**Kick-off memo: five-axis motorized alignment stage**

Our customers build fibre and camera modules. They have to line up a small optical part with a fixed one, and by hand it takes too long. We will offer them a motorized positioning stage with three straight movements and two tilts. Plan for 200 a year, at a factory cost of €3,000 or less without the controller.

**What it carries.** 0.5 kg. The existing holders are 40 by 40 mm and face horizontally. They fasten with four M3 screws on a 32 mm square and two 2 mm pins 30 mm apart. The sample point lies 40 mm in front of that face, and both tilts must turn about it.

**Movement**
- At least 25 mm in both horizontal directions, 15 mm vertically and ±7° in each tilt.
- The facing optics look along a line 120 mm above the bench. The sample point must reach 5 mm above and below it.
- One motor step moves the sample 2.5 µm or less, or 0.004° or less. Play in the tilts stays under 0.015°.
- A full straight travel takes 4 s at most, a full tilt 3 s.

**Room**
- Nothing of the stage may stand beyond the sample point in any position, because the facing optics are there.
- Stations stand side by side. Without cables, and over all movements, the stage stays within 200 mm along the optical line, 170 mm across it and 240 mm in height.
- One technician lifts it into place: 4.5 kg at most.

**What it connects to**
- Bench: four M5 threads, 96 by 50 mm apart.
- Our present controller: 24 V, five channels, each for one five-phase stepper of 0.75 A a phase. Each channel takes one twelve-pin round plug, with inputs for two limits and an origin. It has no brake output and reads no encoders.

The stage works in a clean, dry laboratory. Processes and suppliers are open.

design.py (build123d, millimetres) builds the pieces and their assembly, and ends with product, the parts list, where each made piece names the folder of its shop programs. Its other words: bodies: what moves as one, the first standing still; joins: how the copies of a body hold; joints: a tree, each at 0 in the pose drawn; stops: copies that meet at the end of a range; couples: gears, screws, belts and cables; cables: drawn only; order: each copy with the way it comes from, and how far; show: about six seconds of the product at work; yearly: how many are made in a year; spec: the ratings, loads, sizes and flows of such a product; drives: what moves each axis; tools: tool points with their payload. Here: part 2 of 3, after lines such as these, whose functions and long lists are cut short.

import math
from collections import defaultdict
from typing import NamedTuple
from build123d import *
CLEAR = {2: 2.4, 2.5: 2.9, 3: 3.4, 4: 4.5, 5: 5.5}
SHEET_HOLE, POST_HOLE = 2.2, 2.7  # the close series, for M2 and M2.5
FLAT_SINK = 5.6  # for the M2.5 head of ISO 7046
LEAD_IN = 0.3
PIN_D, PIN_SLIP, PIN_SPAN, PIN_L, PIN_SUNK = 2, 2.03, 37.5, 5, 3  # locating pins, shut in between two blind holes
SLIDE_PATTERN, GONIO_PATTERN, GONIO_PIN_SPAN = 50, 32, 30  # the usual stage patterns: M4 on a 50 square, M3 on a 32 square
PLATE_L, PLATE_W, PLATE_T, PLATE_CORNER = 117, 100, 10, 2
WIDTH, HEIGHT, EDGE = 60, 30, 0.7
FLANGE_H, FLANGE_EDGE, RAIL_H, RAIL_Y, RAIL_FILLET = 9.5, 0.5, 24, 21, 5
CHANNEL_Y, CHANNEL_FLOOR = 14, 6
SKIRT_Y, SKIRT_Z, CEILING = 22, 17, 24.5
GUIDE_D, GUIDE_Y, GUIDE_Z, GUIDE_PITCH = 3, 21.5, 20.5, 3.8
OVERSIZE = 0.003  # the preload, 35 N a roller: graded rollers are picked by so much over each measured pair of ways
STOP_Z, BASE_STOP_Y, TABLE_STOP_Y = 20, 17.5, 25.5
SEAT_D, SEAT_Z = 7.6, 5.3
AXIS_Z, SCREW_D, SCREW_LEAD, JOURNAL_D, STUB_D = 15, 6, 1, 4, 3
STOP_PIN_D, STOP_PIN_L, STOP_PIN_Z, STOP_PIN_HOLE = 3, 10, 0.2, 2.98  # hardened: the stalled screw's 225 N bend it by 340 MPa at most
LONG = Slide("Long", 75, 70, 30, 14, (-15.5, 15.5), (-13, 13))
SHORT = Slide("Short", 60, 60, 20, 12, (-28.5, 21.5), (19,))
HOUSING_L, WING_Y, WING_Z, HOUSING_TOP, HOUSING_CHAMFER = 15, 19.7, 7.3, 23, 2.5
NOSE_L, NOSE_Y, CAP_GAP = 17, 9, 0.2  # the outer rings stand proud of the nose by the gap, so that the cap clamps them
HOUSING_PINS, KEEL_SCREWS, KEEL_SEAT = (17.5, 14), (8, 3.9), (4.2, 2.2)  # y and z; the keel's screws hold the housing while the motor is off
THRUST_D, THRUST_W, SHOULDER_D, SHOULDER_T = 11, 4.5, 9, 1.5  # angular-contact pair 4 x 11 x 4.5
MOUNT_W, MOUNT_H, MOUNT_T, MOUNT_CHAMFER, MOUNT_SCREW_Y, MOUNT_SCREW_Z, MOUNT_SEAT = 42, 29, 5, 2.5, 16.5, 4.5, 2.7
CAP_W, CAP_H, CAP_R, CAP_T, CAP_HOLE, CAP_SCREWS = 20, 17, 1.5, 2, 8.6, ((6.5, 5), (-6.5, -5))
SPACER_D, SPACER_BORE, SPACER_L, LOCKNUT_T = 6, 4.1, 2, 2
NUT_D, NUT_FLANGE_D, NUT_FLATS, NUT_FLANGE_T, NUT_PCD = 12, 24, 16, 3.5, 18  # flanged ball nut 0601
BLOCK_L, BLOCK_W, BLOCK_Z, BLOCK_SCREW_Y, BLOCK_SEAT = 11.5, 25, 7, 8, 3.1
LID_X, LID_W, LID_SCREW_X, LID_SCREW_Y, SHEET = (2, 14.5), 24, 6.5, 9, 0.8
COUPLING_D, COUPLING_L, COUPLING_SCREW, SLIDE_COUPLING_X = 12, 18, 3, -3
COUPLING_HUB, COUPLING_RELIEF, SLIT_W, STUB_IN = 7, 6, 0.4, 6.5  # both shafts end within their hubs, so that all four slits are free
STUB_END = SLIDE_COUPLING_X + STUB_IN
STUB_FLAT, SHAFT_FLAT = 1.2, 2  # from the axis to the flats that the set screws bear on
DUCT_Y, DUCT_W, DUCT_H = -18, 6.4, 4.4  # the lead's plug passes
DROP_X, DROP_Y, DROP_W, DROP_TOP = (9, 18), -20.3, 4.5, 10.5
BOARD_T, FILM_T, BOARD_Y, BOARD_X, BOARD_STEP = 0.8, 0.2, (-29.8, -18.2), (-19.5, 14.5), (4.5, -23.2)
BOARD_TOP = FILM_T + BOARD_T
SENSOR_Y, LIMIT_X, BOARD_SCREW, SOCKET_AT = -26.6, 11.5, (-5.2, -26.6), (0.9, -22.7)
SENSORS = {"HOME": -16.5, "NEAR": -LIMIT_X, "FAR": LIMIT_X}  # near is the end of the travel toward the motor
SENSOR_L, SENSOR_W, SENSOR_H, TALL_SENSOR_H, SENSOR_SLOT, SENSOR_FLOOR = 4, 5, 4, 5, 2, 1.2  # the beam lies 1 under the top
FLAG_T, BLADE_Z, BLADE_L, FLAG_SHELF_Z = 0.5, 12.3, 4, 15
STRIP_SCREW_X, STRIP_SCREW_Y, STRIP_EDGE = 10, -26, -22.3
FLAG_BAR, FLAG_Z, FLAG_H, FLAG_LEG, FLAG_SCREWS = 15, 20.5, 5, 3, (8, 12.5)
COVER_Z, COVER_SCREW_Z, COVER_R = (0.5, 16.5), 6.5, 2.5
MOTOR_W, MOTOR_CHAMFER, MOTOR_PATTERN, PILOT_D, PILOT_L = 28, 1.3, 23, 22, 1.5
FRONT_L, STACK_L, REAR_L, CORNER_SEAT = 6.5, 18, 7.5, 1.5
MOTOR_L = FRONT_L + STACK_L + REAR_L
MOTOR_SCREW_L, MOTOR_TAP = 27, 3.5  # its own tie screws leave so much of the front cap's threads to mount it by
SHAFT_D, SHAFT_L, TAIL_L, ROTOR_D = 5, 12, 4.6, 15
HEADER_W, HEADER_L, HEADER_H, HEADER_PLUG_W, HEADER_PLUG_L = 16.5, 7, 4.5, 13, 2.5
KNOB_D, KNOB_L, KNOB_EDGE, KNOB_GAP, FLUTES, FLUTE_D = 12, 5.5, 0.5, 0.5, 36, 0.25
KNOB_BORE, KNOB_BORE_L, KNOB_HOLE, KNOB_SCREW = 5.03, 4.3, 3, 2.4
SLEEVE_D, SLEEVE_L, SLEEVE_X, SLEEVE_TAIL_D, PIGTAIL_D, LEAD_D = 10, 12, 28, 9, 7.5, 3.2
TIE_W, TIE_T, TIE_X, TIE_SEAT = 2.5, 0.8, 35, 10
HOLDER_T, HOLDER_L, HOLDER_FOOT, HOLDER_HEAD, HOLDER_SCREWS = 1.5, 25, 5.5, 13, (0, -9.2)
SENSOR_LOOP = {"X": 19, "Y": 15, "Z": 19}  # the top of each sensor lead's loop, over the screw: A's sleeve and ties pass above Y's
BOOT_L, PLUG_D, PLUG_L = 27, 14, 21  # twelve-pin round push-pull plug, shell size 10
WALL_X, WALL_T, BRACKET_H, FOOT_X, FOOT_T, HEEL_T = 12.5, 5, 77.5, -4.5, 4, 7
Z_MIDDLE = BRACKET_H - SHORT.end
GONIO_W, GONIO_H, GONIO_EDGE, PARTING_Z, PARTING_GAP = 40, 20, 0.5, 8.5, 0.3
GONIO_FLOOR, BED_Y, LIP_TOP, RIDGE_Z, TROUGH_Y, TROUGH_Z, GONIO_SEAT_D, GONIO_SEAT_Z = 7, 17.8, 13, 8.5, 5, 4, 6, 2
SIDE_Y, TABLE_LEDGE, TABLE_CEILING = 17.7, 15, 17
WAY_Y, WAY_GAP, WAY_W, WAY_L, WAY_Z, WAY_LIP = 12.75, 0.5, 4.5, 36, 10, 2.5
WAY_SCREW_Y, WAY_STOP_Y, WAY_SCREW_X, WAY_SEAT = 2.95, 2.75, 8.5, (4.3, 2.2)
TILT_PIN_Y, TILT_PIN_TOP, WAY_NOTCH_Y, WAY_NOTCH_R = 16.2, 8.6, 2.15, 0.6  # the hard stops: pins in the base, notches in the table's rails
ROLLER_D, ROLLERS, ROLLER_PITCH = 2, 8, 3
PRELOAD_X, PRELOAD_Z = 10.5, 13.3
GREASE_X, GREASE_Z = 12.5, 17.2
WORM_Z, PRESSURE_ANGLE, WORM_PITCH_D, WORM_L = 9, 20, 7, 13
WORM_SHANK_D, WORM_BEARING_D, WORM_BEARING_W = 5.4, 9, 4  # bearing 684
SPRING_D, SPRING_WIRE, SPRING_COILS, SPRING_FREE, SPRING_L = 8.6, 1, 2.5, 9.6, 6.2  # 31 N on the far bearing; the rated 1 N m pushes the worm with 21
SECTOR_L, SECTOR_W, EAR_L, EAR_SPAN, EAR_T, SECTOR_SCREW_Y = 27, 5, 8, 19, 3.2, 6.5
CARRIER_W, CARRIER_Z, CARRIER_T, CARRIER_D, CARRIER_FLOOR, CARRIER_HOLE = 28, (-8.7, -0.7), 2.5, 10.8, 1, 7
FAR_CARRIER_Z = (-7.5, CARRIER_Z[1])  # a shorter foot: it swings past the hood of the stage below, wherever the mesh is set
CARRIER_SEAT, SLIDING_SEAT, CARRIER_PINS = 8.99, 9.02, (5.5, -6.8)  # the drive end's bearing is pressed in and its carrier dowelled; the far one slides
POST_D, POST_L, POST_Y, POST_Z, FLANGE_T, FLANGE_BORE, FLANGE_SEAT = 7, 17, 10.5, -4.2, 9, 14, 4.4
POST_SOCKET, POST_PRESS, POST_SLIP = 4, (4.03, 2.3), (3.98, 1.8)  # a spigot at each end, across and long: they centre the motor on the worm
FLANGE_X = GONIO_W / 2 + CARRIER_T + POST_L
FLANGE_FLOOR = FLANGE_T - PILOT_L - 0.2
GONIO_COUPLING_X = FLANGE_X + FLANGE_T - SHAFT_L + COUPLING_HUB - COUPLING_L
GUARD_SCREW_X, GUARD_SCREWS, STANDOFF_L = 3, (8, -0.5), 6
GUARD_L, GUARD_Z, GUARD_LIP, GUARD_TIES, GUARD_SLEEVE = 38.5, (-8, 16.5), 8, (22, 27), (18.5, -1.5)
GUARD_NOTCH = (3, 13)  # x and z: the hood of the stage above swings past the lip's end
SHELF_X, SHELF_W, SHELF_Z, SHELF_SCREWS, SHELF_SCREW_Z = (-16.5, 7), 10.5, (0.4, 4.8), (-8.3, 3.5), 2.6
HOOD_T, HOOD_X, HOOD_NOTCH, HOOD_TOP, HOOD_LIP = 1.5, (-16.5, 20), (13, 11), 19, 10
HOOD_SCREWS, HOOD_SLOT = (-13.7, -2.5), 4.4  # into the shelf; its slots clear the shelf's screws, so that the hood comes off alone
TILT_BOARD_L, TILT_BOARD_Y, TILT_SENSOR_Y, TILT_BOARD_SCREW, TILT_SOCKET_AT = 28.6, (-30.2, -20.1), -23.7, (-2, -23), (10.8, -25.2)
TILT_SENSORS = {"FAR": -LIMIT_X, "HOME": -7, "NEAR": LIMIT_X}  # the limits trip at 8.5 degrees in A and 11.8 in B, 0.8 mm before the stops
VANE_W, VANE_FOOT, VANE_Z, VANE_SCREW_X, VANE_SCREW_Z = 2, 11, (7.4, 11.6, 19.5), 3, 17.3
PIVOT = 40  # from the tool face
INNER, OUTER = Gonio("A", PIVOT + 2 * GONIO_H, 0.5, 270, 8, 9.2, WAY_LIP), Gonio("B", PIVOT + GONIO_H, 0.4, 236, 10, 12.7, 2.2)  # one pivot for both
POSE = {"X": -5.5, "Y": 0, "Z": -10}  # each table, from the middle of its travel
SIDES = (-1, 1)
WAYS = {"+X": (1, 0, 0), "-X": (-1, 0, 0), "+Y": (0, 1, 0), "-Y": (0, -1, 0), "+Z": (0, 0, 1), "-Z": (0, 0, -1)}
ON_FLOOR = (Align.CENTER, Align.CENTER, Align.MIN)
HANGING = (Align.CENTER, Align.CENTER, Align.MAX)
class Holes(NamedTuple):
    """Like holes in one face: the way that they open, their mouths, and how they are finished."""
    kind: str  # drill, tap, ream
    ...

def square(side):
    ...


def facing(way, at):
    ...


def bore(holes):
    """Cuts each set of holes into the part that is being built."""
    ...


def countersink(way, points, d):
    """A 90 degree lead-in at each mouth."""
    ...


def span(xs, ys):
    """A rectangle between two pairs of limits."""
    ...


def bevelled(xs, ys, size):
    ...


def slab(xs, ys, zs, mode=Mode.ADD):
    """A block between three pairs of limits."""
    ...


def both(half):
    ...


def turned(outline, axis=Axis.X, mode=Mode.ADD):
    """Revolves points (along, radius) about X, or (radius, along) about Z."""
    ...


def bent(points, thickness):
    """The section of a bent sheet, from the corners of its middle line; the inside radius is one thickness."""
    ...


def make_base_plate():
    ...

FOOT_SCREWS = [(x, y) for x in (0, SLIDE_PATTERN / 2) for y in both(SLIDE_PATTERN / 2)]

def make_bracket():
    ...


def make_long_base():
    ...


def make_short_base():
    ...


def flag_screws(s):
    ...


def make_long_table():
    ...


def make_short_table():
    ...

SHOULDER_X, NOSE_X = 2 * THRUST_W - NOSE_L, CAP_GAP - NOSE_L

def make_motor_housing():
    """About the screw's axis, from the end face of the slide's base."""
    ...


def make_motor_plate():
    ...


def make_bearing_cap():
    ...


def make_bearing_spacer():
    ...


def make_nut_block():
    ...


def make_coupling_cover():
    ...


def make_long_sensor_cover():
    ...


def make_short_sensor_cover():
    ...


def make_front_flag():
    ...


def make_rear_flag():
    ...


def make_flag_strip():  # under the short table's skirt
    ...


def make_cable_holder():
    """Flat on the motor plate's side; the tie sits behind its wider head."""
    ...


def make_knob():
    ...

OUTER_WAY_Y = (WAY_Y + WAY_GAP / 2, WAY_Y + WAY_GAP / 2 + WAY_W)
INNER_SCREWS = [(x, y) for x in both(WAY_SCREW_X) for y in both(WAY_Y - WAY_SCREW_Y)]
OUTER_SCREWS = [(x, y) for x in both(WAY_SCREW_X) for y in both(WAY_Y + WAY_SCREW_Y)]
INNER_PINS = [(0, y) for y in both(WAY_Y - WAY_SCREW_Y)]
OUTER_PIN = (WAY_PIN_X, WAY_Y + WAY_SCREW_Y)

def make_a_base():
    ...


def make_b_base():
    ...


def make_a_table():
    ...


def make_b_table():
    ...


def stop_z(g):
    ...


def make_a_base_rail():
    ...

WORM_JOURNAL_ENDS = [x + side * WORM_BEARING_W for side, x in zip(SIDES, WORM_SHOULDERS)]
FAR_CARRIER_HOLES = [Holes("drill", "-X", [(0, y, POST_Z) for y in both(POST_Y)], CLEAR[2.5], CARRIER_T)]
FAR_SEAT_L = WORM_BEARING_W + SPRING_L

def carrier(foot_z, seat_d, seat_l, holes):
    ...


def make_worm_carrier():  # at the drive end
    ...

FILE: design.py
def make_far_carrier():  # it holds the spring; its screws have 0.2 of play each way, to set the mesh
    return carrier(FAR_CARRIER_Z, SLIDING_SEAT, FAR_SEAT_L, FAR_CARRIER_HOLES)


def make_worm_spring():
    return ring(SPRING_D - 2 * SPRING_WIRE, SPRING_D, SPRING_L)


def post_end(face, side, spigot):
    """Points (along, diameter) from the tip of a spigot to the post's outside."""
    d, length = spigot
    tip = face + side * length
    return [(tip, d - LEAD_IN), (tip - side * LEAD_IN, d), (face, d), (face, POST_D - 2 * LEAD_IN), (face - side * LEAD_IN, POST_D)]


POST_ENDS = post_end(0, -1, POST_PRESS), post_end(POST_L, 1, POST_SLIP)


def make_motor_post():
    outside = POST_ENDS[0] + POST_ENDS[1][::-1]
    with BuildPart() as post:
        turned([(outside[0][0], POST_HOLE / 2), *[(x, d / 2) for x, d in outside], (outside[-1][0], POST_HOLE / 2)])
    return post.part


FLANGE_HOLES = [
    Holes("drill", "+X", [(FLANGE_T, y, POST_Z) for y in both(POST_Y)], POST_HOLE, FLANGE_T, seat=(5, FLANGE_SEAT)),
    Holes("ream", "-X", [(0, y, POST_Z) for y in both(POST_Y)], POST_SOCKET, POST_SLIP[1] + 0.2, blind=True),
    Holes("drill", "+X", [(FLANGE_T, y, z) for y, z in square(MOTOR_PATTERN)], POST_HOLE, FLANGE_T),
    *[Holes("tap", way, [(GUARD_SCREW_X, WAYS[way][1] * MOUNT_H / 2, z) for z in GUARD_SCREWS], 2.5, 4.8, blind=True) for way in ("-Y", "+Y")],
]
FLANGE_MOUTHS = [(0, y, z) for y, z in square(MOTOR_PATTERN)]


def make_motor_flange():
    r, floor = PILOT_D / 2, FLANGE_FLOOR
    with BuildPart() as flange:
        slab((0, FLANGE_T), both(MOUNT_H / 2), both(MOUNT_H / 2))
        turned([(0, 0), (0, FLANGE_BORE / 2), (floor, FLANGE_BORE / 2), (floor, r), (FLANGE_T - LEAD_IN, r), (FLANGE_T, r + LEAD_IN), (FLANGE_T, 0)], mode=Mode.SUBTRACT)
        bore(FLANGE_HOLES)
        countersink("-X", FLANGE_MOUTHS, FLAT_SINK)
    return flange.part


GUARD_PATH = [(-HOLDER_T / 2, GUARD_Z[0]), (-HOLDER_T / 2, GUARD_Z[1] - HOLDER_T / 2), (GUARD_LIP - HOLDER_T, GUARD_Z[1] - HOLDER_T / 2)]
GUARD_SLOTS = [((x - TIE_W / 2 - 0.3, x + TIE_W / 2 + 0.3), zs) for x in GUARD_TIES
               for zs in ((GUARD_SLEEVE[1] + TIE_SEAT / 2, GUARD_SLEEVE[1] + TIE_SEAT / 2 + 1.6), (GUARD_Z[0] - 1, GUARD_SLEEVE[1] - TIE_SEAT / 2))]
GUARD_EYES = [(GUARD_SCREW_X, z) for z in GUARD_SCREWS] + [(GUARD_L - 5, GUARD_SCREWS[0])]  # the spare eye keeps two thicknesses from the bend


def make_cable_guard():
    with BuildPart() as guard:
        extrude(Plane.YZ * bent(GUARD_PATH, HOLDER_T), GUARD_L, dir=(1, 0, 0))
        slab((0, GUARD_NOTCH[0]), (-HOLDER_T, GUARD_LIP), (GUARD_NOTCH[1], GUARD_Z[1]), Mode.SUBTRACT)
        with BuildSketch(Plane.XZ):
            add([span(*slot) for slot in GUARD_SLOTS])
            with Locations(*GUARD_EYES):
                Circle(CLEAR[2.5] / 2)
        extrude(amount=HOLDER_T, mode=Mode.SUBTRACT)
    return guard.part


SHELF_HOLES = [
    Holes("drill", "-Y", [(x, -SHELF_W, SHELF_SCREW_Z) for x in SHELF_SCREWS], SHEET_HOLE, SHELF_W),
    Holes("tap", "-Y", [(x, -SHELF_W, SHELF_SCREW_Z) for x in HOOD_SCREWS], 2, 4.2, blind=True),
    Holes("tap", "+Z", [(TILT_BOARD_SCREW[0], TILT_BOARD_SCREW[1] + GONIO_W / 2, SHELF_Z[1])], 2, SHELF_Z[1] - SHELF_Z[0]),
]


def make_sensor_shelf():
    with BuildPart() as shelf:
        slab(SHELF_X, (-SHELF_W, 0), SHELF_Z)
        bore(SHELF_HOLES)
    return shelf.part


HOOD_PATH = [(-HOOD_T / 2, SHELF_Z[0]), (-HOOD_T / 2, HOOD_TOP - HOOD_T / 2), (HOOD_LIP - HOOD_T, HOOD_TOP - HOOD_T / 2)]


def make_sensor_hood():
    with BuildPart() as hood:
        extrude(Plane.YZ.offset(HOOD_X[0]) * bent(HOOD_PATH, HOOD_T), HOOD_X[1] - HOOD_X[0], dir=(1, 0, 0))
        slab((HOOD_NOTCH[0], HOOD_X[1]), (-HOOD_T, 0), (0, HOOD_NOTCH[1]), Mode.SUBTRACT)
        with BuildSketch(Plane.XZ):
            with Locations(*[(x, SHELF_SCREW_Z) for x in HOOD_SCREWS]):
                Circle(SHEET_HOLE / 2)
            for x in SHELF_SCREWS:
                SlotCenterPoint((x, 0), (x, SHELF_SCREW_Z), HOOD_SLOT)
        extrude(amount=HOOD_T, mode=Mode.SUBTRACT)
    return hood.part


VANE_PATH = [(-FLAG_T / 2, VANE_Z[2]), (-FLAG_T / 2, VANE_Z[1] + FLAG_T / 2), (TILT_SENSOR_Y + GONIO_W / 2, VANE_Z[1] + FLAG_T / 2), (TILT_SENSOR_Y + GONIO_W / 2, VANE_Z[0])]
VANE_FOOT_Z = 2 * VANE_SCREW_Z - VANE_Z[2]


def make_tilt_flag():
    with BuildPart() as flag:
        extrude(Plane.YZ * bent(VANE_PATH, FLAG_T), VANE_W / 2, both=True)
        slab(both(VANE_FOOT / 2), (-FLAG_T, 0), (VANE_FOOT_Z, VANE_Z[2]))
        with BuildSketch(Plane.XZ):
            with Locations(*[(x, VANE_SCREW_Z) for x in both(VANE_SCREW_X)]):
                Circle(SHEET_HOLE / 2)
        extrude(amount=FLAG_T, mode=Mode.SUBTRACT)
    return flag.part


def tilt_card(xs, thickness):
    with BuildPart() as card:
        with BuildSketch():
            add(span(xs, TILT_BOARD_Y))
            with Locations(TILT_BOARD_SCREW):
                Circle(SHEET_HOLE / 2, mode=Mode.SUBTRACT)
        extrude(amount=thickness)
    return card.part


def make_tilt_board():
    return tilt_card(both(TILT_BOARD_L / 2), BOARD_T)


def make_tilt_film():
    return tilt_card(SHELF_X, FILM_T)


# ---------------------------------------------------------------- bought parts

def motor_section(x0, length, hole=POST_HOLE):
    with BuildSketch() as section:
        add(bevelled(both(MOTOR_W / 2), both(MOTOR_W / 2), MOTOR_CHAMFER))
        with Locations(*square(MOTOR_PATTERN)):
            Circle(hole / 2, mode=Mode.SUBTRACT)
        Circle(SHAFT_D / 2 + 0.02, mode=Mode.SUBTRACT)
    extrude(Plane.YZ.offset(x0) * section.sketch, length)


def make_motor_front():
    with BuildPart() as cap:
        motor_section(0, FRONT_L, hole=2.5)
        turned([(0, SHAFT_D / 2 + 0.02), (0, PILOT_D / 2 - 0.015), (-PILOT_L, PILOT_D / 2 - 0.015), (-PILOT_L, SHAFT_D / 2 + 0.02)])
    return cap.part


def make_motor_stator():
    with BuildPart() as stator:
        motor_section(FRONT_L, STACK_L)
        with BuildSketch(Plane.YZ.offset(FRONT_L)):  # ten poles
            Circle(ROTOR_D / 2 + 0.1)
            with PolarLocations(ROTOR_D / 2 + 1.5, 10):
                Rectangle(4, 1.6)
        extrude(amount=STACK_L, mode=Mode.SUBTRACT)
    return stator.part


def make_motor_rear():
    with BuildPart() as cap:
        motor_section(FRONT_L + STACK_L, REAR_L)
        with BuildSketch(Plane.YZ.offset(MOTOR_L)):
            with Locations(*square(MOTOR_W + 3)):
                RectangleRounded(14, 14, 3)
        extrude(amount=-CORNER_SEAT, mode=Mode.SUBTRACT)
    return cap.part


HEADER_X = MOTOR_L - 1.5 - HEADER_L


def make_motor_header():
    with BuildPart() as header:
        slab((HEADER_X, HEADER_X + HEADER_L), both(HEADER_W / 2), (MOTOR_W / 2, MOTOR_W / 2 + HEADER_H))
        chamfer(header.edges().filter_by(Axis.Y).group_by(Axis.Z)[-1].sort_by(Axis.X)[-1], 0.7)
        slab((HEADER_X, HEADER_X + 4), both(HEADER_PLUG_W / 2), (MOTOR_W / 2 + 0.6, MOTOR_W / 2 + HEADER_H - 0.6), Mode.SUBTRACT)
    return header.part


def make_motor_plug():
    with BuildPart() as plug:
        slab((HEADER_X - HEADER_PLUG_L, HEADER_X + 4), both(HEADER_PLUG_W / 2), (MOTOR_W / 2 + 0.6, MOTOR_W / 2 + HEADER_H - 0.6))
        slab((HEADER_X - HEADER_PLUG_L, HEADER_X - 1.2), both(HEADER_PLUG_W / 2 + 0.7), (MOTOR_W / 2 + 0.6, MOTOR_W / 2 + HEADER_H - 0.6))
    return plug.part


def make_motor_rotor():
    r, end = SHAFT_D / 2, MOTOR_L + TAIL_L
    with BuildPart() as rotor:
        turned([(-SHAFT_L, 0), (-SHAFT_L, r - LEAD_IN), (LEAD_IN - SHAFT_L, r), (FRONT_L + 0.1, r), (FRONT_L + 0.1, ROTOR_D / 2), (FRONT_L + STACK_L - 0.1, ROTOR_D / 2),
                (FRONT_L + STACK_L - 0.1, r), (end - LEAD_IN, r), (end, r - LEAD_IN), (end, 0)])
        for xs in ((-SHAFT_L, -PILOT_L - 0.5), (MOTOR_L + 0.5, end)):
            slab(xs, both(r), (SHAFT_FLAT, SHAFT_D), Mode.SUBTRACT)
    return rotor.part


COUPLING_SCREWS = (COUPLING_SCREW, COUPLING_L - COUPLING_SCREW)


def make_coupling():
    r, stub, shaft, hub = COUPLING_D / 2, STUB_D / 2, SHAFT_D / 2 + 0.01, COUPLING_L - COUPLING_HUB
    pitch = (hub - COUPLING_HUB - SLIT_W) / 3
    with BuildPart() as coupling:
        turned([(0, stub), (0, r - LEAD_IN), (LEAD_IN, r), (COUPLING_L - LEAD_IN, r), (COUPLING_L, r - LEAD_IN), (COUPLING_L, shaft),
                (hub, shaft), (hub, COUPLING_RELIEF / 2), (COUPLING_HUB, COUPLING_RELIEF / 2), (COUPLING_HUB, stub)])
        for k, side in enumerate((1, -1, 1, -1)):
            slab((COUPLING_HUB + k * pitch, COUPLING_HUB + k * pitch + SLIT_W), both(COUPLING_D), (-side * 3.5, side * COUPLING_D), Mode.SUBTRACT)
        bore([Holes("tap", "+Z", [(x, 0, r) for x in COUPLING_SCREWS], 2.5, r)])
    return coupling.part


def ball_screw(s):
    start, journal, stub = s.stop_pin - s.end, JOURNAL_D / 2, STUB_D / 2 - 0.01
    with BuildPart() as screw:
        turned([(start, 0), (start, SCREW_D / 2 - 0.5), (start + 0.5, SCREW_D / 2), (-NOSE_L, SCREW_D / 2), (-NOSE_L, journal), (SLIDE_COUPLING_X - 0.3, journal),
                (SLIDE_COUPLING_X - 0.3, stub), (STUB_END - LEAD_IN, stub), (STUB_END, stub - LEAD_IN), (STUB_END, 0)])
        slab((SLIDE_COUPLING_X + 0.5, STUB_END), both(STUB_D), (STUB_FLAT, STUB_D), Mode.SUBTRACT)
    return screw.part


def make_long_ball_screw():
    return ball_screw(LONG)


def make_short_ball_screw():
    return ball_screw(SHORT)


def make_ball_nut():
    with BuildPart() as nut:
        with BuildSketch(Plane.YZ):
            Circle(NUT_FLANGE_D / 2)
            Rectangle(NUT_FLANGE_D, NUT_FLATS, mode=Mode.INTERSECT)
            with Locations(*[(y, 0) for y in both(NUT_PCD / 2)]):
                Circle(CLEAR[3] / 2, mode=Mode.SUBTRACT)
        extrude(amount=-NUT_FLANGE_T)
        turned([(0, 0), (0, NUT_D / 2 - 0.01), (BLOCK_L - LEAD_IN, NUT_D / 2 - 0.01), (BLOCK_L, NUT_D / 2 - LEAD_IN), (BLOCK_L, 0)])
        extrude(Plane.YZ * Face(Wire.make_circle(SCREW_D / 2 + 0.02)), 2 * BLOCK_L, both=True, mode=Mode.SUBTRACT)
    return nut.part


def ring(inside, outside, width, relief=0):
    with BuildPart() as part:
        Cylinder(outside / 2, width, align=ON_FLOOR)
        Cylinder(inside / 2, width, align=ON_FLOOR, mode=Mode.SUBTRACT)
        if relief:
            with Locations((0, 0, 0), (0, 0, width - 0.3)):
                Cylinder(relief / 2, 0.3, align=ON_FLOOR, mode=Mode.SUBTRACT)
    return part.part


def worm_bearing_ring(outer):
    with BuildPart() as part:
        add(ring(5.7, WORM_BEARING_D, WORM_BEARING_W, 6.8) if outer else ring(JOURNAL_D, 5.6, WORM_BEARING_W))
        with Locations((0, 0, WORM_BEARING_W / 2)):
            Torus(3.2, 0.65 if outer else 0.66, mode=Mode.ADD if outer else Mode.SUBTRACT)
    return part.part


def slide_cage(s):
    length = s.table - s.reach - 0.4  # it just keeps clear of the stop screws at the hard stops
    with BuildPart() as roller:  # its chamfers clear what the wheel leaves in the root of the vee
        Cylinder((GUIDE_D + OVERSIZE) / 2, GUIDE_D - 0.1)
        chamfer(roller.edges().filter_by(GeomType.CIRCLE), 0.25)
    with BuildPart() as cage:
        Box(length, 0.4, 5)
        with Locations(*[Pos((k - (s.rollers - 1) / 2) * GUIDE_PITCH, 0, 0) * Rot(45 + 90 * k, 0, 0) for k in range(s.rollers)]):
            add(roller.part)
        with Locations(*[Pos(x, 0, 0) * Rot(45, 0, 0) for x in both(length / 2 - 0.2)]):  # a buffer at each end meets the stop screws
            Box(0.4, GUIDE_D - 0.4, GUIDE_D - 0.4)
    return cage.part


def roller_cage(g):
    step = math.degrees(ROLLER_PITCH / g.way_radius)
    with BuildPart() as cage:
        band = Plane.YZ * span(both(0.15), (-g.way_radius - 2, 2 - g.way_radius))
        add(Pos(0, 0, g.pivot) * Rot(0, -step * ROLLERS / 2, 0) * Solid.revolve(band, step * ROLLERS, Axis.Y))
        with Locations(*[Pos(0, 0, g.pivot) * Rot(0, (k - (ROLLERS - 1) / 2) * step, 0) * Pos(0, 0, -g.way_radius) * Rot(45 + 90 * k, 0, 0) for k in range(ROLLERS)]):
            Cylinder(ROLLER_D / 2, ROLLER_D - 0.1)
    return cage.part


def interrupter(height):
    with BuildPart() as sensor:
        Box(SENSOR_L, SENSOR_W, height, align=ON_FLOOR)
        slab(both(SENSOR_L), both(SENSOR_SLOT / 2), (SENSOR_FLOOR, height), Mode.SUBTRACT)
    return sensor.part


SOCKET_X, SOCKET_W, SOCKET_H, SENSOR_PLUG_L = (-1.7, 2.6), 7, 2.9, 2


def make_sensor_socket():  # JST SH, five ways
    with BuildPart() as socket:
        slab(SOCKET_X, both(SOCKET_W / 2), (0, SOCKET_H))
        slab((-0.4, SOCKET_X[1]), both(3), (0.5, SOCKET_H - 0.5), Mode.SUBTRACT)
    return socket.part


def make_sensor_plug():
    with BuildPart() as plug:
        slab((-0.4, SOCKET_X[1] + SENSOR_PLUG_L), both(3), (0.5, SOCKET_H - 0.5))
    return plug.part


def make_sleeve():
    with BuildPart() as sleeve:
        turned([(0, PIGTAIL_D / 2), (0, SLEEVE_D / 2 - 0.8), (1.5, SLEEVE_D / 2), (SLEEVE_L - 1, SLEEVE_D / 2), (SLEEVE_L, SLEEVE_D / 2 - 0.6), (SLEEVE_L, PIGTAIL_D / 2)])
    return sleeve.part


def make_tie():
    """Round the sleeve and the sheet that lies on its +y side."""
    r = SLEEVE_D / 2
    with BuildPart() as tie:
        with BuildSketch(Plane.YZ):
            for grow, mode in ((TIE_T, Mode.ADD), (0, Mode.SUBTRACT)):
                Circle(r + grow, mode=mode)
                add(span((0, r + HOLDER_T + grow), both(TIE_SEAT / 2 + grow)), mode=mode)
        extrude(amount=TIE_W / 2, both=True)
        slab(both(TIE_W / 2 + 0.6), (0.5, 4.5), (r + 0.3, r + 3.5))
    return tie.part


LUG_T, LUG_L = 0.4, 7


def make_earth_lug():
    with BuildPart() as lug:
        with BuildSketch():
            Circle(2.5)
            add(span((0, LUG_L), both(1.2)))
            Circle(1.35, mode=Mode.SUBTRACT)
        extrude(amount=LUG_T)
        slab((3.5, LUG_L), both(1.2), (0, 2))
    return lug.part


def make_plug_boot():
    with BuildPart() as boot:
        turned([(0, PIGTAIL_D / 2), (0, 4.5), (13, 6.3), (13, 6.8), (BOOT_L, 6.6), (BOOT_L, PIGTAIL_D / 2)])
    return boot.part


def make_plug_shell():
    r = PLUG_D / 2
    with BuildPart() as shell:
        turned([(0, 0), (0, r - 0.3), (3, r - 0.3), (3, r), (8, r), (8.2, r - 0.3), (8.4, r), (13, r), (14, r - 1.3), (PLUG_L, r - 1.3), (PLUG_L, r - 2), (PLUG_L - 5, r - 2), (PLUG_L - 5, 0)])
        with BuildSketch(Plane.YZ.offset(PLUG_L - 5)):
            for radius, count in ((3.2, 9), (1.1, 3)):
                with PolarLocations(radius, count):
                    Circle(0.3)
        extrude(amount=4)
        slab((14.5, PLUG_L), both(0.6), (r - 1.7, r), Mode.SUBTRACT)  # keyway
    return shell.part


STANDOFF_STUD = 4


def make_standoff():
    with BuildPart() as standoff:
        with BuildSketch():
            RegularPolygon(2.25, 6, major_radius=False)
        extrude(amount=STANDOFF_L)
        Cylinder(1.25, STANDOFF_STUD, align=HANGING)
        with Locations((0, 0, STANDOFF_L)):
            Cylinder(1.25, STANDOFF_L - 1, align=HANGING, mode=Mode.SUBTRACT)
    return standoff.part


HEADS = {  # diameter and height
    "ISO4017": {2: (4.62, 1.4)},
    "ISO4762": {2: (3.8, 2), 2.5: (4.5, 2.5), 3: (5.5, 3), 4: (7, 4)},
    "ISO7045": {2: (4, 1.6), 2.5: (5, 2.1)},
    "ISO7046": {2.5: (4.7, 1.5)},
    "ISO10642": {2: (4.48, 1.24), 2.5: (5.6, 1.55)},
    "slim": {1.6: (3.8, 0.6), 2: (4, 0.5), 2.5: (6.5, 1.2)},
}


def screw(standard, d, length):
    r, end = d / 2, 0.12 * d
    shank = [(0, -length), (r - end, -length), (r, end - length)]
    head, high = HEADS.get(standard, {}).get(d, (d, 0))
    rim = head / 2
    crown = {"ISO4762": [(r, 0), (rim, 0), (rim, 0.9 * high), (rim - 0.1 * high, high), (0, high)],
             "ISO7045": [(r, 0), (rim, 0), (rim, 0.45 * high), (0.85 * rim, 0.78 * high), (0.58 * rim, high), (0, high)],
             "slim": [(r, 0), (rim, 0), (rim, 0.7 * high), (rim - 0.3 * high, high), (0, high)],
             "ISO4017": [(r, 0), (rim, 0), (rim, high), (0, high)],
             "ISO7046": [(r, -high), (rim, rim - r - high), (rim, 0), (0, 0)],
             "ISO10642": [(r, -high), (rim, 0), (0, 0)],
             "ISO4026": [(r, 0), (0, 0)]}[standard]
    with BuildPart() as part:
        turned(shank + crown, Axis.Z)
        with BuildSketch(Plane.XY.offset(crown[-1][1])):
            if standard in ("ISO7045", "ISO7046", "slim"):
                Rectangle(d, 0.22 * d)
                Rectangle(0.22 * d, d)
            elif standard == "ISO4017":
                Circle(head)
                RegularPolygon(d, 6, major_radius=False, mode=Mode.SUBTRACT)
            else:
                RegularPolygon((0.39 if standard == "ISO4762" else 0.27) * d, 6, major_radius=False)
        extrude(amount=-(high if standard == "ISO4017" else min(0.5 * d, 0.8 * high or d)), mode=Mode.SUBTRACT)
    return part.part


def pin(d, length):
    r, end = d / 2, d / 10
    with BuildPart() as part:
        turned([(0, 0), (r - end, 0), (r, end), (r, length - end), (r - end, length), (0, length)], Axis.Z)
    return part.part


def make_lock_nut():
    with BuildPart() as nut:
        with BuildSketch():
            RegularPolygon(3.5, 6, major_radius=False)
            Circle(JOURNAL_D / 2, mode=Mode.SUBTRACT)
        extrude(amount=LOCKNUT_T)
    return nut.part


# ---------------------------------------------------------------- assembly

# Set screws, lock nuts and the screws of rails, sectors, flags and nut blocks go in with medium thread locker.
places, bodies = defaultdict(list), defaultdict(list, ground=[])
fasteners, joins, joints, couples, stops, drives, cables, order, wiring = {}, [], [], [], [], [], [], [], []
ALONG_X = Rot(0, 90, 0)  # turns a part's z onto the stage's x
FLAT_ON_SIDE = Rot(90, 0, 0)  # turns a flat part's z onto -y
LABELS = {"ISO4017": "Hexagon screw", "ISO4762": "Cap screw", "ISO7045": "Pan screw", "ISO7046": "Flat screw", "ISO10642": "Countersunk screw", "ISO4026": "Set screw", "slim": "Slim screw"}


def listed(vector):
    return [round(v, 4) for v in vector]


class Station:
    """Places copies in one stage's own frame, and writes the steps that put them there."""

    def __init__(self, frame, body, steps):
        self.frame, self.body, self.steps = frame, body, steps

    def on(self, body=None, at=Location(), steps=None):
        return Station(self.frame * at, body or self.body, self.steps if steps is None else steps)

    def point(self, *p):
        return listed((self.frame * Pos(*p)).position)

    def way(self, d):
        return listed((self.frame * Pos(*WAYS.get(d, d))).position - self.frame.position)

    def place(self, piece, at=Location()):
        places[piece].append(self.frame * at)
        copy = f"{piece}-{len(places[piece])}"
        bodies[self.body].append(copy)
        return copy

    def step(self, copies, way, travel):
        self.steps.append({"put": copies, "from": self.way(way), "travel": travel})

    def put(self, piece, at=Location(), way="+Z", travel=40):
        copy = self.place(piece, at)
        self.step([copy], way, travel)
        return copy

    def screws(self, standard, d, length, way, points):
        piece = f"{LABELS[standard]} M{d:g}x{length:g}"
        fasteners[piece] = (standard, d, length)
        copies = [self.place(piece, facing(way, p).location) for p in points]
        self.step(copies, way, length + 10)
        return copies

    def pins(self, into, points, way="+Z", piece="Pin 2x5", sunk=PIN_SUNK):
        """Pressed into the face that looks that way, at these mouths."""
        copies = [self.place(piece, facing(way, p).location * Pos(0, 0, -sunk)) for p in points]
        self.step(copies, way, 20)
        joins.extend([copy, into, "press"] for copy in copies)
        return copies

    def aside(self, name):
        """A station whose steps build a group apart from the rest."""
        group = {"group": name, "steps": []}
        self.steps.append(group)
        return self.on(steps=group["steps"])

    def cable(self, d, finish, *route):
        cables.append({"d": d, "finish": finish, "through": [[self.body, self.point(*p), self.way(Vector(*WAYS.get(w, w)).normalized().to_tuple())] for p, w in route]})


def bearing(st, rotor, kind, x, way):
    at = Pos(x, 0, 0) * ALONG_X
    rings = [st.place(f"{kind} outer ring", at), st.on(rotor).place(f"{kind} inner ring", at)]
    st.step(rings, way, 70)
    return rings


def sensor_board(st, piece, sensor, sensors, lane, socket_at, under=False):
    """st stands on the board's film; the socket is on top of the board, or under it."""
    at = Pos(*socket_at, 0) * (Rot(180, 0, 0) if under else Pos(0, 0, BOARD_T))
    bench = st.aside(f"{piece} {len(places[piece]) + 1}")
    board = bench.put(piece)
    parts = [bench.place(sensor, Pos(x, lane, BOARD_T)) for x in sensors.values()]
    bench.step(parts, "+Z", 10)
    socket = bench.put("Sensor socket", at, "-Z" if under else "+Z", 10)
    joins.extend([part, board, "solder"] for part in parts + [socket])
    bench.put("Sensor plug", at, "+X", 4)
    return f"@{piece} {len(places[piece])}"


def motor(st, axis, roll, plate_t, coupling=None):
    """st stands on the motor's face; roll turns its header about the shaft. Four screws go through the plate into that face."""
    turning, case, corners = st.on(f"{axis} rotor"), Rot(roll, 0, 0), square(MOTOR_PATTERN)
    unit = [st.place(piece, case) for piece in ("Motor front", "Motor stator", "Motor rear", "Motor header", "Motor plug")]
    unit += [st.place("Motor screw", facing("+X", (MOTOR_L - CORNER_SEAT, y, z)).location) for y, z in corners] + [turning.place("Motor rotor")]
    bench, x = st.aside(f"{axis} motor"), COUPLING_HUB - COUPLING_L - SHAFT_L
    bench.step(unit, "+X", 60)
    if coupling:  # it is screwed to the shaft first, and passes through the plate
        bench.on(turning.body).put(coupling, Pos(x, 0, 0), "-X", 20)
        bench.on(turning.body).screws("ISO4026", 2.5, 4, "+Z", [(x + COUPLING_SCREWS[1], 0, SHAFT_FLAT + 4)])
    st.step([f"@{axis} motor"], "+X", 60)
    st.screws("ISO7046", 2.5, plate_t + MOTOR_TAP - 0.5, "-X", [(-plate_t, y, z) for y, z in corners])
    turning.put("Knob", Pos(MOTOR_L + KNOB_GAP, 0, 0), "+X", 15)
    turning.screws("ISO4026", 2.5, 4, "+Z", [(MOTOR_L + KNOB_GAP + KNOB_SCREW, 0, SHAFT_FLAT + 4)])
    joints.append({"name": f"{axis} rotor", "type": "hinge", "on": st.body, "moves": f"{axis} rotor", "at": st.point(0, 0, 0), "axis": st.way("+X")})
    mouth = HEADER_X - HEADER_PLUG_L
    for k, colour in enumerate(("blue", "red", "orange", "green", "white"), -2):
        st.on(at=case).cable(1, f"{colour} plastic", ((mouth, 2 * k, MOTOR_W / 2 + 2.2), "-X"), ((mouth - 7, 0.55 * k, MOTOR_W / 2 + 2.6), "-X"))
    return [unit[1], unit[-1]]


PIGTAILS = {  # where each hangs, with the way that it runs there
    "X": [((96, -27, 25), (1, 0.1, 0)), ((112, -12, 20), (0.55, 0.85, -0.3)), ((121, 14, 13), (0.4, 1, -0.2)), ((133, 32, 9), (0.6, 0.8, 0))],
    "Y": [((-33, -94, 54), (-0.05, -1, -0.12)), ((-34, -106, 51), (-0.05, -1, -0.35)), ((-34, -117, 46), (0.05, -1, -0.55)), ((-33, -128, 39), (0.15, -1, -0.6))],  # straight out, well behind the sample point
    "Z": [((1, -22, 201), (0.55, 0.45, 0.7)), ((22, 3, 205), (0.6, 0.75, -0.25)), ((39, 27, 194), (0.55, 0.7, -0.45)), ((57, 50, 175), (0.64, 0.5, -0.58))],
    "A": [((-27, -90, 79), (0.15, -1, -0.1)), ((-23, -109, 71), (0.25, -0.75, -0.6)), ((-16, -121, 55), (0.35, -0.35, -0.85)), ((-4, -128, 27), (0.5, -0.75, -0.3))],
    "B": [((-49, -25, 192), (0, 0.65, 0.8)), ((-39, 11, 200), (0.05, 0.95, -0.35)), ((-28, 33, 190), (0.6, 0.6, -0.55)), ((-10, 48, 173), (0.55, 0.35, -0.75))],  # round Z's motor and knob, over all of A's swing
}


def pigtail(st, axis, holder, ties):
    """st stands at the root of the sleeve, where the leads meet."""
    sleeve = st.put("Sleeve", way="+X", travel=35)
    for x in ties:
        tie = st.place("Black tie" if axis in "ZB" else "White tie", Pos(x, 0, 0))
        st.steps.append({"put": [tie], "in_place": "tied"})
        joins.extend([[tie, sleeve, "tie"], [tie, holder, "tie"]])
    world = Station(Location(), st.body, st.steps)
    end, heading = PIGTAILS[axis][-1]
    at = Plane(origin=end, z_dir=heading).location * Rot(0, -90, 0)
    in_sleeve = [(tuple(st.point(x, 0, 0)), tuple(st.way("+X"))) for x in (0, SLEEVE_L)]
    world.cable(PIGTAIL_D, "black rubber", *in_sleeve, *PIGTAILS[axis], (tuple((at * Pos(BOOT_L, 0, 0)).position), heading))
    world.cable(SLEEVE_TAIL_D, "black rubber", in_sleeve[1], PIGTAILS[axis][0])  # the sleeve's tail, shrunk onto the pigtail
    world.step([world.place("Plug boot", at), world.place("Plug shell", at * Pos(BOOT_L, 0, 0))], Vector(heading).normalized().to_tuple(), 30)

def slide(axis, s, frame, body, under, bolt, load=None):
    """Builds and sets one slide on the bench, with what `load` builds on its table, and bolts it on the copy `under`; gives the top table's face and copy."""
    at, rotor, site = POSE[axis], f"{axis} rotor", Station(frame, body, order)
    site.pins(under, [(x, 0, 0) for x in both(PIN_SPAN / 2)])

    st = site.aside(f"{axis} slide")
    base = st.put(f"{s.name} base")
    stop_pin, = st.pins(base, [(s.stop_pin, 0, CHANNEL_FLOOR)], piece="Stop pin", sunk=CHANNEL_FLOOR - STOP_PIN_Z)
    st.pins(base, [(s.end, y, HOUSING_PINS[1]) for y in both(HOUSING_PINS[0])], "+X")
    st.screws("slim", 2.5, 4, "-X", [(-s.end, y, STOP_Z) for y in both(BASE_STOP_Y)])
    st.put("Slide film", Pos(0, 0, FLANGE_H), "-Y", 20)
    st.step([sensor_board(st.on(at=Pos(0, 0, FLANGE_H + FILM_T)), "Slide board", "Interrupter", SENSORS, SENSOR_Y, SOCKET_AT)], "-Y", 20)
    st.screws("ISO4017", 2, 4, "+Z", [(*BOARD_SCREW, FLANGE_H + BOARD_TOP)])  # a spanner reaches it from the side, with the table on
    st.put(f"{s.name} sensor cover", Pos(0, -WIDTH / 2, 0) * FLAT_ON_SIDE, "-Y", 15)
    st.screws("slim", 2, 4, "-Y", [(x, -WIDTH / 2 - SHEET, COVER_SCREW_Z) for x in s.cover_screws])

    moving = st.on(axis, Pos(at, 0, 0))
    bench = moving.aside(f"{axis} table")
    table = bench.put(f"{s.name} table")
    bench.screws("slim", 2.5, 4, "-X", [(-s.table / 2, y, STOP_Z) for y in both(TABLE_STOP_Y)])
    if s is LONG:
        for side, piece in zip(SIDES, ("Rear flag", "Front flag")):
            bench.put(piece, Pos(side * s.table / 2, -WIDTH / 2, FLAG_Z), "-Y", 15)
        bench.screws("slim", 2, 3, "-Y", [(x, -WIDTH / 2 - FLAG_T, FLAG_Z) for x in flag_screws(s)])
    else:
        bench.put("Flag strip", Pos(0, 0, SKIRT_Z), "-Z", 15)
        bench.screws("slim", 2, 3, "-Z", [(x, STRIP_SCREW_Y, SKIRT_Z - FLAG_T) for x in both(STRIP_SCREW_X)])
    st.step([f"@{axis} table"], "+Z", 40)
    # The ways of base and table are measured as a pair, and the cages with that grade of roller are rolled in over the lead-ins.
    cages = [st.on(f"{axis} cages").put(f"{s.name} roller cage", Pos(at / 2, y, GUIDE_Z), "+X", 90) for y in both(GUIDE_Y)]
    st.screws("slim", 2.5, 4, "+X", [(s.end, y, STOP_Z) for y in both(BASE_STOP_Y)])
    moving.screws("slim", 2.5, 4, "+X", [(s.table / 2, y, STOP_Z) for y in both(TABLE_STOP_Y)])

    end = st.on(at=Pos(s.end, 0, AXIS_Z))
    bench = end.aside(f"{axis} drive")
    bench.put("Motor housing")
    for x in (THRUST_W - NOSE_L, -NOSE_L):
        bearing(bench, rotor, "Screw bearing", x, "-X")
    cap = bench.put("Bearing cap", Pos(-NOSE_L, 0, 0), "-X", 15)
    bench.screws("ISO10642", 2, 6, "-X", [(-NOSE_L - CAP_T, y, z) for y, z in CAP_SCREWS])
    unit, face = bench.aside(f"{axis} screw"), at + s.block - s.end - BLOCK_L / 2
    shaft, nut = unit.on(rotor).place(f"{s.name} ball screw"), unit.on(axis).place(f"{s.name} ball nut", Pos(face, 0, 0))
    unit.step([shaft, nut], "+Z", 30)
    block = unit.on(axis).put("Nut block", Pos(face + BLOCK_L / 2, 0, 0), "+X", 80)
    bench.step([f"@{axis} screw"], "-X", 40)
    turning = bench.on(rotor)
    turning.put("Bearing spacer", Pos(SHOULDER_X, 0, 0), "+X")
    turning.put("Lock nut", Pos(SHOULDER_X + SPACER_L, 0, 0) * ALONG_X, "+X")
    turning.put("Black coupling", Pos(SLIDE_COUPLING_X, 0, 0), "+X")
    turning.screws("ISO4026", 2.5, 4, "+Z", [(SLIDE_COUPLING_X + COUPLING_SCREWS[0], 0, STUB_FLAT + 4)])
    st.step([f"@{axis} drive"], "+X", 90)
    end.screws("ISO4762", 2, 16, "+X", [(HOUSING_L - KEEL_SEAT[1], y, KEEL_SCREWS[1] - AXIS_Z) for y in both(KEEL_SCREWS[0])])
    moving.screws("ISO4762", 2.5, 6, "+Z", [(s.block, y, HEIGHT - BLOCK_SEAT) for y in both(BLOCK_SCREW_Y)])
    # The nut is screwed fast last, through the channel's open end, with the table run up to the bearings.
    end.on(axis).screws("ISO4762", 3, 8, "-X", [(face - NUT_FLANGE_T, y, 0) for y in both(NUT_PCD / 2)])

    bench, side = end.aside(f"{axis} motor plate"), -MOUNT_W / 2 - HOLDER_T
    bench.put("Motor plate", Pos(HOUSING_L, 0, 0))
    stepper = motor(bench.on(at=Pos(HOUSING_L + MOUNT_T, 0, 0)), axis, 0, MOUNT_T)
    holder = bench.put("Cable holder", Pos(HOUSING_L, -MOUNT_W / 2, 0) * FLAT_ON_SIDE, "-Y", 15)
    x = HOUSING_L + MOUNT_T / 2
    bench.put("Earth lug", Pos(x, side, HOLDER_SCREWS[1]) * FLAT_ON_SIDE, "-Y", 15)
    bench.screws("ISO7045", 2, 5, "-Y", [(x, side, HOLDER_SCREWS[0]), (x, side - LUG_T, HOLDER_SCREWS[1])])
    end.step([f"@{axis} motor plate"], "+X", 30)
    for length, z in ((22, -MOUNT_SCREW_Z), (8, MOUNT_SCREW_Z)):
        end.screws("ISO4762", 2.5, length, "+X", [(HOUSING_L + MOUNT_T - MOUNT_SEAT, y, z) for y in both(MOUNT_SCREW_Y)])
    end.on(rotor).screws("ISO4026", 2.5, 4, "+Z", [(SLIDE_COUPLING_X + COUPLING_SCREWS[1], 0, SHAFT_FLAT + 4)])
    end.put("Coupling cover", Pos(0, 0, HOUSING_TOP - AXIS_Z), travel=20)
    end.screws("slim", 2, 4, "+Z", [(LID_SCREW_X, y, HOUSING_TOP - AXIS_Z + SHEET) for y in both(LID_SCREW_Y)])

    root = side - SLEEVE_D / 2
    pigtail(end.on(at=Pos(SLEEVE_X, root, 0), steps=wiring), axis, holder, [TIE_X - SLEEVE_X])
    lead, duct = HOUSING_L + MOUNT_T + HEADER_X - HEADER_PLUG_L - 7, DUCT_H / 2 - 0.2
    end.cable(LEAD_D + 0.6, "black rubber", ((lead, 0, MOTOR_W / 2 + 2.6), "-X"), ((21, -9, 19), (-0.6, -0.8, 0)), ((17.5, -24, 13), (0, -0.55, -0.85)), ((SLEEVE_X, root, 1.5), "+X"))
    st.cable(LEAD_D - 0.6, "black rubber", ((SOCKET_AT[0] + SOCKET_X[1] + SENSOR_PLUG_L, SOCKET_AT[1] + 1.5, FLANGE_H + BOARD_TOP + 1.4), "+X"), ((13.5, DROP_Y, 7.4), (0.6, 0.1, -0.8)),
             ((23, DUCT_Y, duct), "+X"), ((s.end, DUCT_Y, duct), "+X"))
    end.cable(LEAD_D, "black rubber", ((0, DUCT_Y, duct - AXIS_Z), "+X"), ((SLEEVE_X, DUCT_Y, duct - AXIS_Z), "+X"), ((45, -17.5, 4), "+Z"),
              ((33, -22, SENSOR_LOOP[axis]), (-0.9, -0.35, 0)), ((18, -31, 9), (-0.1, -0.2, -1)), ((SLEEVE_X, root - 1.5, -1.5), (1, 0.2, 0)))
    end.cable(1.4, "green plastic", ((x + LUG_L, side - 1, HOLDER_SCREWS[1]), "+X"), ((31, -27.5, -9.5), "-Y"), ((26, -31.5, -8.5), "-X"), ((20.5, -29, -5), (0, 0.7, 0.7)), ((SLEEVE_X, root + 1, -2.5), "+X"))

    low, high = -s.reach - at, s.reach - at
    joints.append({"name": axis, "type": "slide", "on": body, "moves": axis, "at": st.point(0, 0, GUIDE_Z), "axis": st.way("+X"), "range": [low, high]})
    joints.append({"name": f"{axis} cages", "type": "slide", "on": body, "moves": f"{axis} cages", "at": st.point(0, 0, GUIDE_Z), "axis": st.way("+X"), "range": [low / 2, high / 2]})
    stops.extend([{"joint": axis, "at": low, "between": [nut, stop_pin]}, {"joint": axis, "at": high, "between": [block, cap]}])
    couples.append({"follows": rotor, "drive": axis, "ratio": -360 / SCREW_LEAD, "between": [shaft, nut], "unit": True})
    couples.append({"follows": f"{axis} cages", "drive": axis, "ratio": 0.5, "between": [cages[0], table]})
    drives.append({"joint": axis, "by": stepper, "rated": 120, "peak": 225, "speed": 10})  # the peak is the motor's 0.04 N m at 90%

    top, before = (frame * Pos(at, 0, HEIGHT), table), set(bodies)
    if load:
        top = load(*top, st.steps)
    shares = {axis: 1, f"{axis} cages": 0.5} | {carried: 1 for carried in bodies if carried not in before}  # of the table's move
    pigtails = [copy for step in wiring for copy in step["put"]]  # they go on last
    site.step([f"@{axis} slide"], "+Z", 40)
    for way in SIDES:  # the table is wound to one end of its travel, which bares the two bolts at the other
        site.screws("ISO4762", 4, bolt, "+Z", [(way * SLIDE_PATTERN / 2, y, SEAT_Z) for y in both(SLIDE_PATTERN / 2)])
        if shift := -way * s.travel / 2 - at:
            order[-1]["aside"] = {copy: site.way((share * shift, 0, 0)) for moved, share in shares.items() for copy in bodies[moved] if copy not in pigtails}
    return top


def goniometer(g, site, under, apart):
    """Builds one goniometer on the copy `under`; if `apart`, it is finished and set before it is bolted there. Gives its table's face and copy."""
    axis, rotor, half = g.name, f"{g.name} rotor", GONIO_W / 2
    body, mirrored = site.body, (Location(), Rot(0, 0, 180))
    site.pins(under, [(x, 0, 0) for x in both(GONIO_PIN_SPAN / 2)])

    def stop_screws(station, way, y):
        station.screws("slim", 1.6, 3, way, [(WAYS[way][0] * WAY_L / 2, side * y, stop_z(g)) for side in SIDES])

    def rail_screws(station, points):
        station.screws("ISO4762", 2, 5, "+Z", [(x, y, GONIO_H - WAY_SEAT[1]) for x, y in points])

    def bolt_down():
        site.step([f"@{axis} goniometer"], "+Z", 40)
        site.screws("ISO4762", 3, 6, "+Z", [(x, y, GONIO_SEAT_Z) for x, y in square(GONIO_PATTERN)])

    st = site.aside(f"{axis} goniometer")
    base = st.put(f"{axis} base")
    st.pins(base, [(0, y, GONIO_FLOOR) for y in both(TILT_PIN_Y)], sunk=GONIO_FLOOR + PIN_L - TILT_PIN_TOP)
    st.pins(base, [(x, y, GONIO_FLOOR) for x, y in INNER_PINS])
    for turn in mirrored:
        st.put(f"{axis} base rail", turn * Pos(0, WAY_Y, 0), travel=20)
    st.screws("ISO4762", 2, 8, "-Z", [(x, y, WAY_SEAT[1]) for x, y in INNER_SCREWS])
    stop_screws(st, "+X", WAY_Y - WAY_STOP_Y)

    # The drive goes on before the table, while a straight driver reaches the motor's screws over the base and under it.
    line = st.on(at=Pos(0, 0, WORM_Z))
    line.pins(base, [(half, y, CARRIER_PINS[1]) for y in both(CARRIER_PINS[0])], "+X")
    bench = line.aside(f"{axis} drive")
    worm = bench.on(rotor).put(f"{axis} worm", travel=20)
    joins.append([bearing(bench, rotor, "Worm bearing", WORM_JOURNAL_ENDS[0], "-X")[1], worm, "press"])
    support = bench.on(at=Pos(half, 0, 0)).aside(f"{axis} carrier")
    holder = support.put("Worm carrier")
    joins.extend([ring, seat, "press"] for ring, seat in zip(bearing(support, rotor, "Worm bearing", 0, "-X"), (holder, worm)))
    joins.extend([support.put("Motor post", Pos(CARRIER_T, y, POST_Z), "+X", 30), holder, "press"] for y in both(POST_Y))
    bench.step([f"@{axis} carrier"], "+X", 25)
    line.step([f"@{axis} drive"], "+X", 60)
    end, side = line.on(at=Pos(FLANGE_X, 0, 0)), -MOUNT_H / 2 - STANDOFF_L - HOLDER_T
    end.put("Motor flange", way="+X", travel=30)
    end.screws("ISO4762", 2.5, 30, "+X", [(FLANGE_T - FLANGE_SEAT, y, POST_Z) for y in both(POST_Y)])
    stepper = motor(end.on(at=Pos(FLANGE_T, 0, 0)), axis, 90, FLANGE_T, "Bright coupling")
    line.on(rotor).screws("ISO4026", 2.5, 4, "+Z", [(GONIO_COUPLING_X + COUPLING_SCREWS[0], 0, STUB_FLAT + 4)])
    for z in GUARD_SCREWS:
        end.put("Standoff", facing("-Y", (GUARD_SCREW_X, -MOUNT_H / 2, z)).location, "-Y", 15)
    guard = end.put("Cable guard", Pos(0, side + HOLDER_T, 0), "-Y", 15)
    end.put("Earth lug", Pos(GUARD_SCREW_X, side, GUARD_SCREWS[1]) * FLAT_ON_SIDE, "-Y", 15)
    end.screws("ISO7045", 2.5, 5, "-Y", [(GUARD_SCREW_X, side, GUARD_SCREWS[0]), (GUARD_SCREW_X, side - LUG_T, GUARD_SCREWS[1])])
    if not apart:
        bolt_down()
        st = site

    moving = st.on(axis)
    bench = moving.aside(f"{axis} table")
    table = bench.put(f"{axis} table")
    bench.pins(table, [(*OUTER_PIN, TABLE_LEDGE)], "-Z")
    rails = [bench.put(f"{axis} table rail", turn * Pos(0, WAY_Y, 0), "-Z", 20) for turn in mirrored]
    rail_screws(bench, OUTER_SCREWS[1:])  # the rail on the sensor side hangs on one slack screw for now
    stop_screws(bench, "+X", WAY_Y + WAY_STOP_Y)
    wheel = bench.put(f"{axis} sector", way="-Z", travel=20)
    bench.screws("ISO10642", 2.5, 6, "+Z", [(0, y, GONIO_H) for y in both(SECTOR_SCREW_Y)])
    bench.put("Tilt flag", Pos(0, -half, 0), "-Y", 15)
    bench.screws("slim", 2, 3, "-Y", [(x, -half - FLAG_T, VANE_SCREW_Z) for x in both(VANE_SCREW_X)])
    bench.screws("slim", 2, 3, "+Y", [(GREASE_X, half, GREASE_Z)])
    st.step([f"@{axis} table"], "+Z", 40)
    pivot = {"at": st.point(0, 0, g.pivot), "axis": st.way("-Y")}
    cages = [st.on(f"{axis} cages").place(f"{axis} roller cage", Pos(0, y, 0)) for y in both(WAY_Y)]
    for cage in cages:
        st.steps.append({"put": [cage], "turn": {**pivot, "angle": -45}, "from": st.way("-X"), "travel": 20})
    stop_screws(st, "-X", WAY_Y - WAY_STOP_Y)
    stop_screws(moving, "-X", WAY_Y + WAY_STOP_Y)
    # Two set screws press the slack rail onto the rollers, which centre its arc; then it gets its other screw, and both are tightened.
    moving.screws("ISO4026", 2.5, 3, "-Y", [(x, -OUTER_WAY_Y[1] - 3, PRELOAD_Z) for x in both(PRELOAD_X)])
    rail_screws(moving, OUTER_SCREWS[:1])

    # The far carrier lifts the greased worm into mesh until BACKLASH is left, and is screwed fast; wear is taken up there, with the motor on.
    far = st.on(at=Pos(-half, 0, WORM_Z) * mirrored[1])
    bench = far.aside(f"{axis} far carrier")
    bench.put("Far carrier")
    bench.put("Worm spring", Pos(WORM_BEARING_W, 0, 0) * ALONG_X, "-X", 20)
    far.step([f"@{axis} far carrier"], "+X", 25)
    far.screws("ISO4762", 2.5, 8, "+X", [(CARRIER_T, y, POST_Z) for y in both(POST_Y)])

    shelf = st.aside(f"{axis} shelf")
    shelf.put("Sensor shelf", Pos(0, -half, 0))
    shelf.put("Tilt film", Pos(0, 0, SHELF_Z[1]), travel=20)
    shelf.step([sensor_board(shelf.on(at=Pos(0, 0, SHELF_Z[1] + FILM_T)), "Tilt board", "Tall interrupter", TILT_SENSORS, TILT_SENSOR_Y, TILT_SOCKET_AT, under=True)], "+Z", 20)
    shelf.screws("slim", 2, 4, "+Z", [(*TILT_BOARD_SCREW, SHELF_Z[1] + BOARD_TOP)])
    st.step([f"@{axis} shelf"], "-Y", 20)
    st.screws("ISO4762", 2, 14, "-Y", [(x, -half - SHELF_W, SHELF_SCREW_Z) for x in SHELF_SCREWS])
    st.put("Sensor hood", Pos(0, -half - SHELF_W, 0), "-Y", 20)
    st.screws("ISO4762", 2, 5, "-Y", [(x, -half - SHELF_W - HOOD_T, SHELF_SCREW_Z) for x in HOOD_SCREWS])
    if apart:  # the knob swings the table to each end of its range in turn, which bares the two bolts at the other
        bolt_down()

    (x, z), root = GUARD_SLEEVE, side - SLEEVE_D / 2
    pigtail(end.on(at=Pos(x, root, z), steps=wiring), axis, guard, [tie - x for tie in GUARD_TIES])
    lead = FLANGE_T + HEADER_X - HEADER_PLUG_L - 7
    end.cable(LEAD_D, "black rubber", ((lead, -MOTOR_W / 2 - 2.6, 0), "-X"), ((13, -17, -10), (-0.4, -0.2, -0.9)), ((7, -26, -14), (-0.2, -1, 0.3)), ((x, root - 1, z - 1.5), "+X"))
    plug = TILT_SOCKET_AT[0] + SOCKET_X[1] + SENSOR_PLUG_L, TILT_SOCKET_AT[1], SHELF_Z[1] + FILM_T - SOCKET_H / 2
    st.cable(LEAD_D, "black rubber", (plug, "+X"), ((36, -27.5, 1.8), "+X"), ((FLANGE_X + x, root, WORM_Z + z + 1.5), "+X"))
    end.cable(1.4, "green plastic", ((GUARD_SCREW_X + LUG_L, side - 1, GUARD_SCREWS[1]), "+X"), ((x, root + 2, z - 1), "+X"))

    joints.append({"name": axis, "type": "hinge", "on": body, "moves": axis, **pivot, "range": [-g.swing, g.swing]})  # the limit sensors and the hard stops lie beyond
    joints.append({"name": f"{axis} cages", "type": "hinge", "on": body, "moves": f"{axis} cages", **pivot, "range": [-g.swing / 2, g.swing / 2]})
    couples.append({"follows": rotor, "drive": axis, "ratio": -g.teeth, "between": [worm, wheel]})
    couples.append({"follows": f"{axis} cages", "drive": axis, "ratio": 0.5, "between": [cages[0], rails[1]]})
    drives.append({"joint": axis, "by": stepper, "rated": 1, "peak": round(0.012 * g.teeth, 1), "speed": round(2160 / g.teeth, 1)})  # the motor's 0.04 N m at 30%; the worm locks itself
    return site.frame * Pos(0, 0, GONIO_H), table


def goniometers(face, table, steps):
    """A is built up on the Z slide, while that lies on the bench. B is built apart, since A's motor would stand before the screws of its hood."""
    face, table = goniometer(INNER, Station(face * QUARTER.inverse(), "Z", steps), table, apart=False)
    return goniometer(OUTER, Station(face * QUARTER, "A", steps), table, apart=True)


QUARTER = Rot(0, 0, 90)
plate = Station(Location(), "ground", order).put("Base plate")
face, table = slide("X", LONG, Pos(0, 0, PLATE_T), "ground", plate, 12)
face, table = slide("Y", LONG, face * QUARTER.inverse(), "X", table, 10)
upright = Station(face * QUARTER, "Y", order)
upright.pins(table, [(0, y, 0) for y in both(PIN_SPAN / 2)])
bracket = upright.put("Bracket")
upright.screws("ISO4762", 4, 8, "+Z", [(x, y, FOOT_T) for x, y in FOOT_SCREWS])
wall = upright.frame * Plane(origin=(WALL_X, 0, Z_MIDDLE), x_dir=(0, 0, 1), z_dir=(-1, 0, 0)).location
face, tool_table = slide("Z", SHORT, wall, "Y", bracket, 10, goniometers)
TOOL_POINT = listed((face * Pos(0, 0, PIVOT)).position)


def copies(piece, shape=None):
    shape = shape or screw(*fasteners[piece])
    return [at * shape for at in places[piece]]


if __name__ == "__main__":
    assembly = Compound(children=[
        *copies("Base plate", make_base_plate()),  # Base plate
        *copies("Bracket", make_bracket()),  # Bracket
        *copies("Motor housing", make_motor_housing()),  # Motor housing
        *copies("Motor plate", make_motor_plate()),  # Motor plate
        *copies("Long base", make_long_base()),  # Long base
        *copies("Long table", make_long_table()),  # Long table
        *copies("Short base", make_short_base()),  # Short base
        *copies("Short table", make_short_table()),  # Short table
        *copies("Bearing cap", make_bearing_cap()),  # Bearing cap
        *copies("Coupling cover", make_coupling_cover()),  # Coupling cover
        *copies("Long sensor cover", make_long_sensor_cover()),  # Long sensor cover
        *copies("Short sensor cover", make_short_sensor_cover()),  # Short sensor cover
        *copies("Front flag", make_front_flag()),  # Front flag
        *copies("Rear flag", make_rear_flag()),  # Rear flag
        *copies("Flag strip", make_flag_strip()),  # Flag strip
        *copies("Tilt flag", make_tilt_flag()),  # Tilt flag
        *copies("Cable holder", make_cable_holder()),  # Cable holder
        *copies("Bearing spacer", make_bearing_spacer()),  # Bearing spacer
        *copies("Motor post", make_motor_post()),  # Motor post
        *copies("Nut block", make_nut_block()),  # Nut block
        *copies("Knob", make_knob()),  # Knob
        *copies("A base", make_a_base()),  # A base
        *copies("B base", make_b_base()),  # B base
        *copies("A table", make_a_table()),  # A table
        *copies("B table", make_b_table()),  # B table
        *copies("Worm carrier", make_worm_carrier()),  # Worm carrier
        *copies("Far carrier", make_far_carrier()),  # Far carrier
        *copies("Worm spring", make_worm_spring()),  # Worm spring
        *copies("Motor flange", make_motor_flange()),  # Motor flange
        *copies("Sensor shelf", make_sensor_shelf()),  # Sensor shelf
        *copies("Cable guard", make_cable_guard()),  # Cable guard
        *copies("Sensor hood", make_sensor_hood()),  # Sensor hood
        *copies("A base rail", make_a_base_rail()),  # A base rail
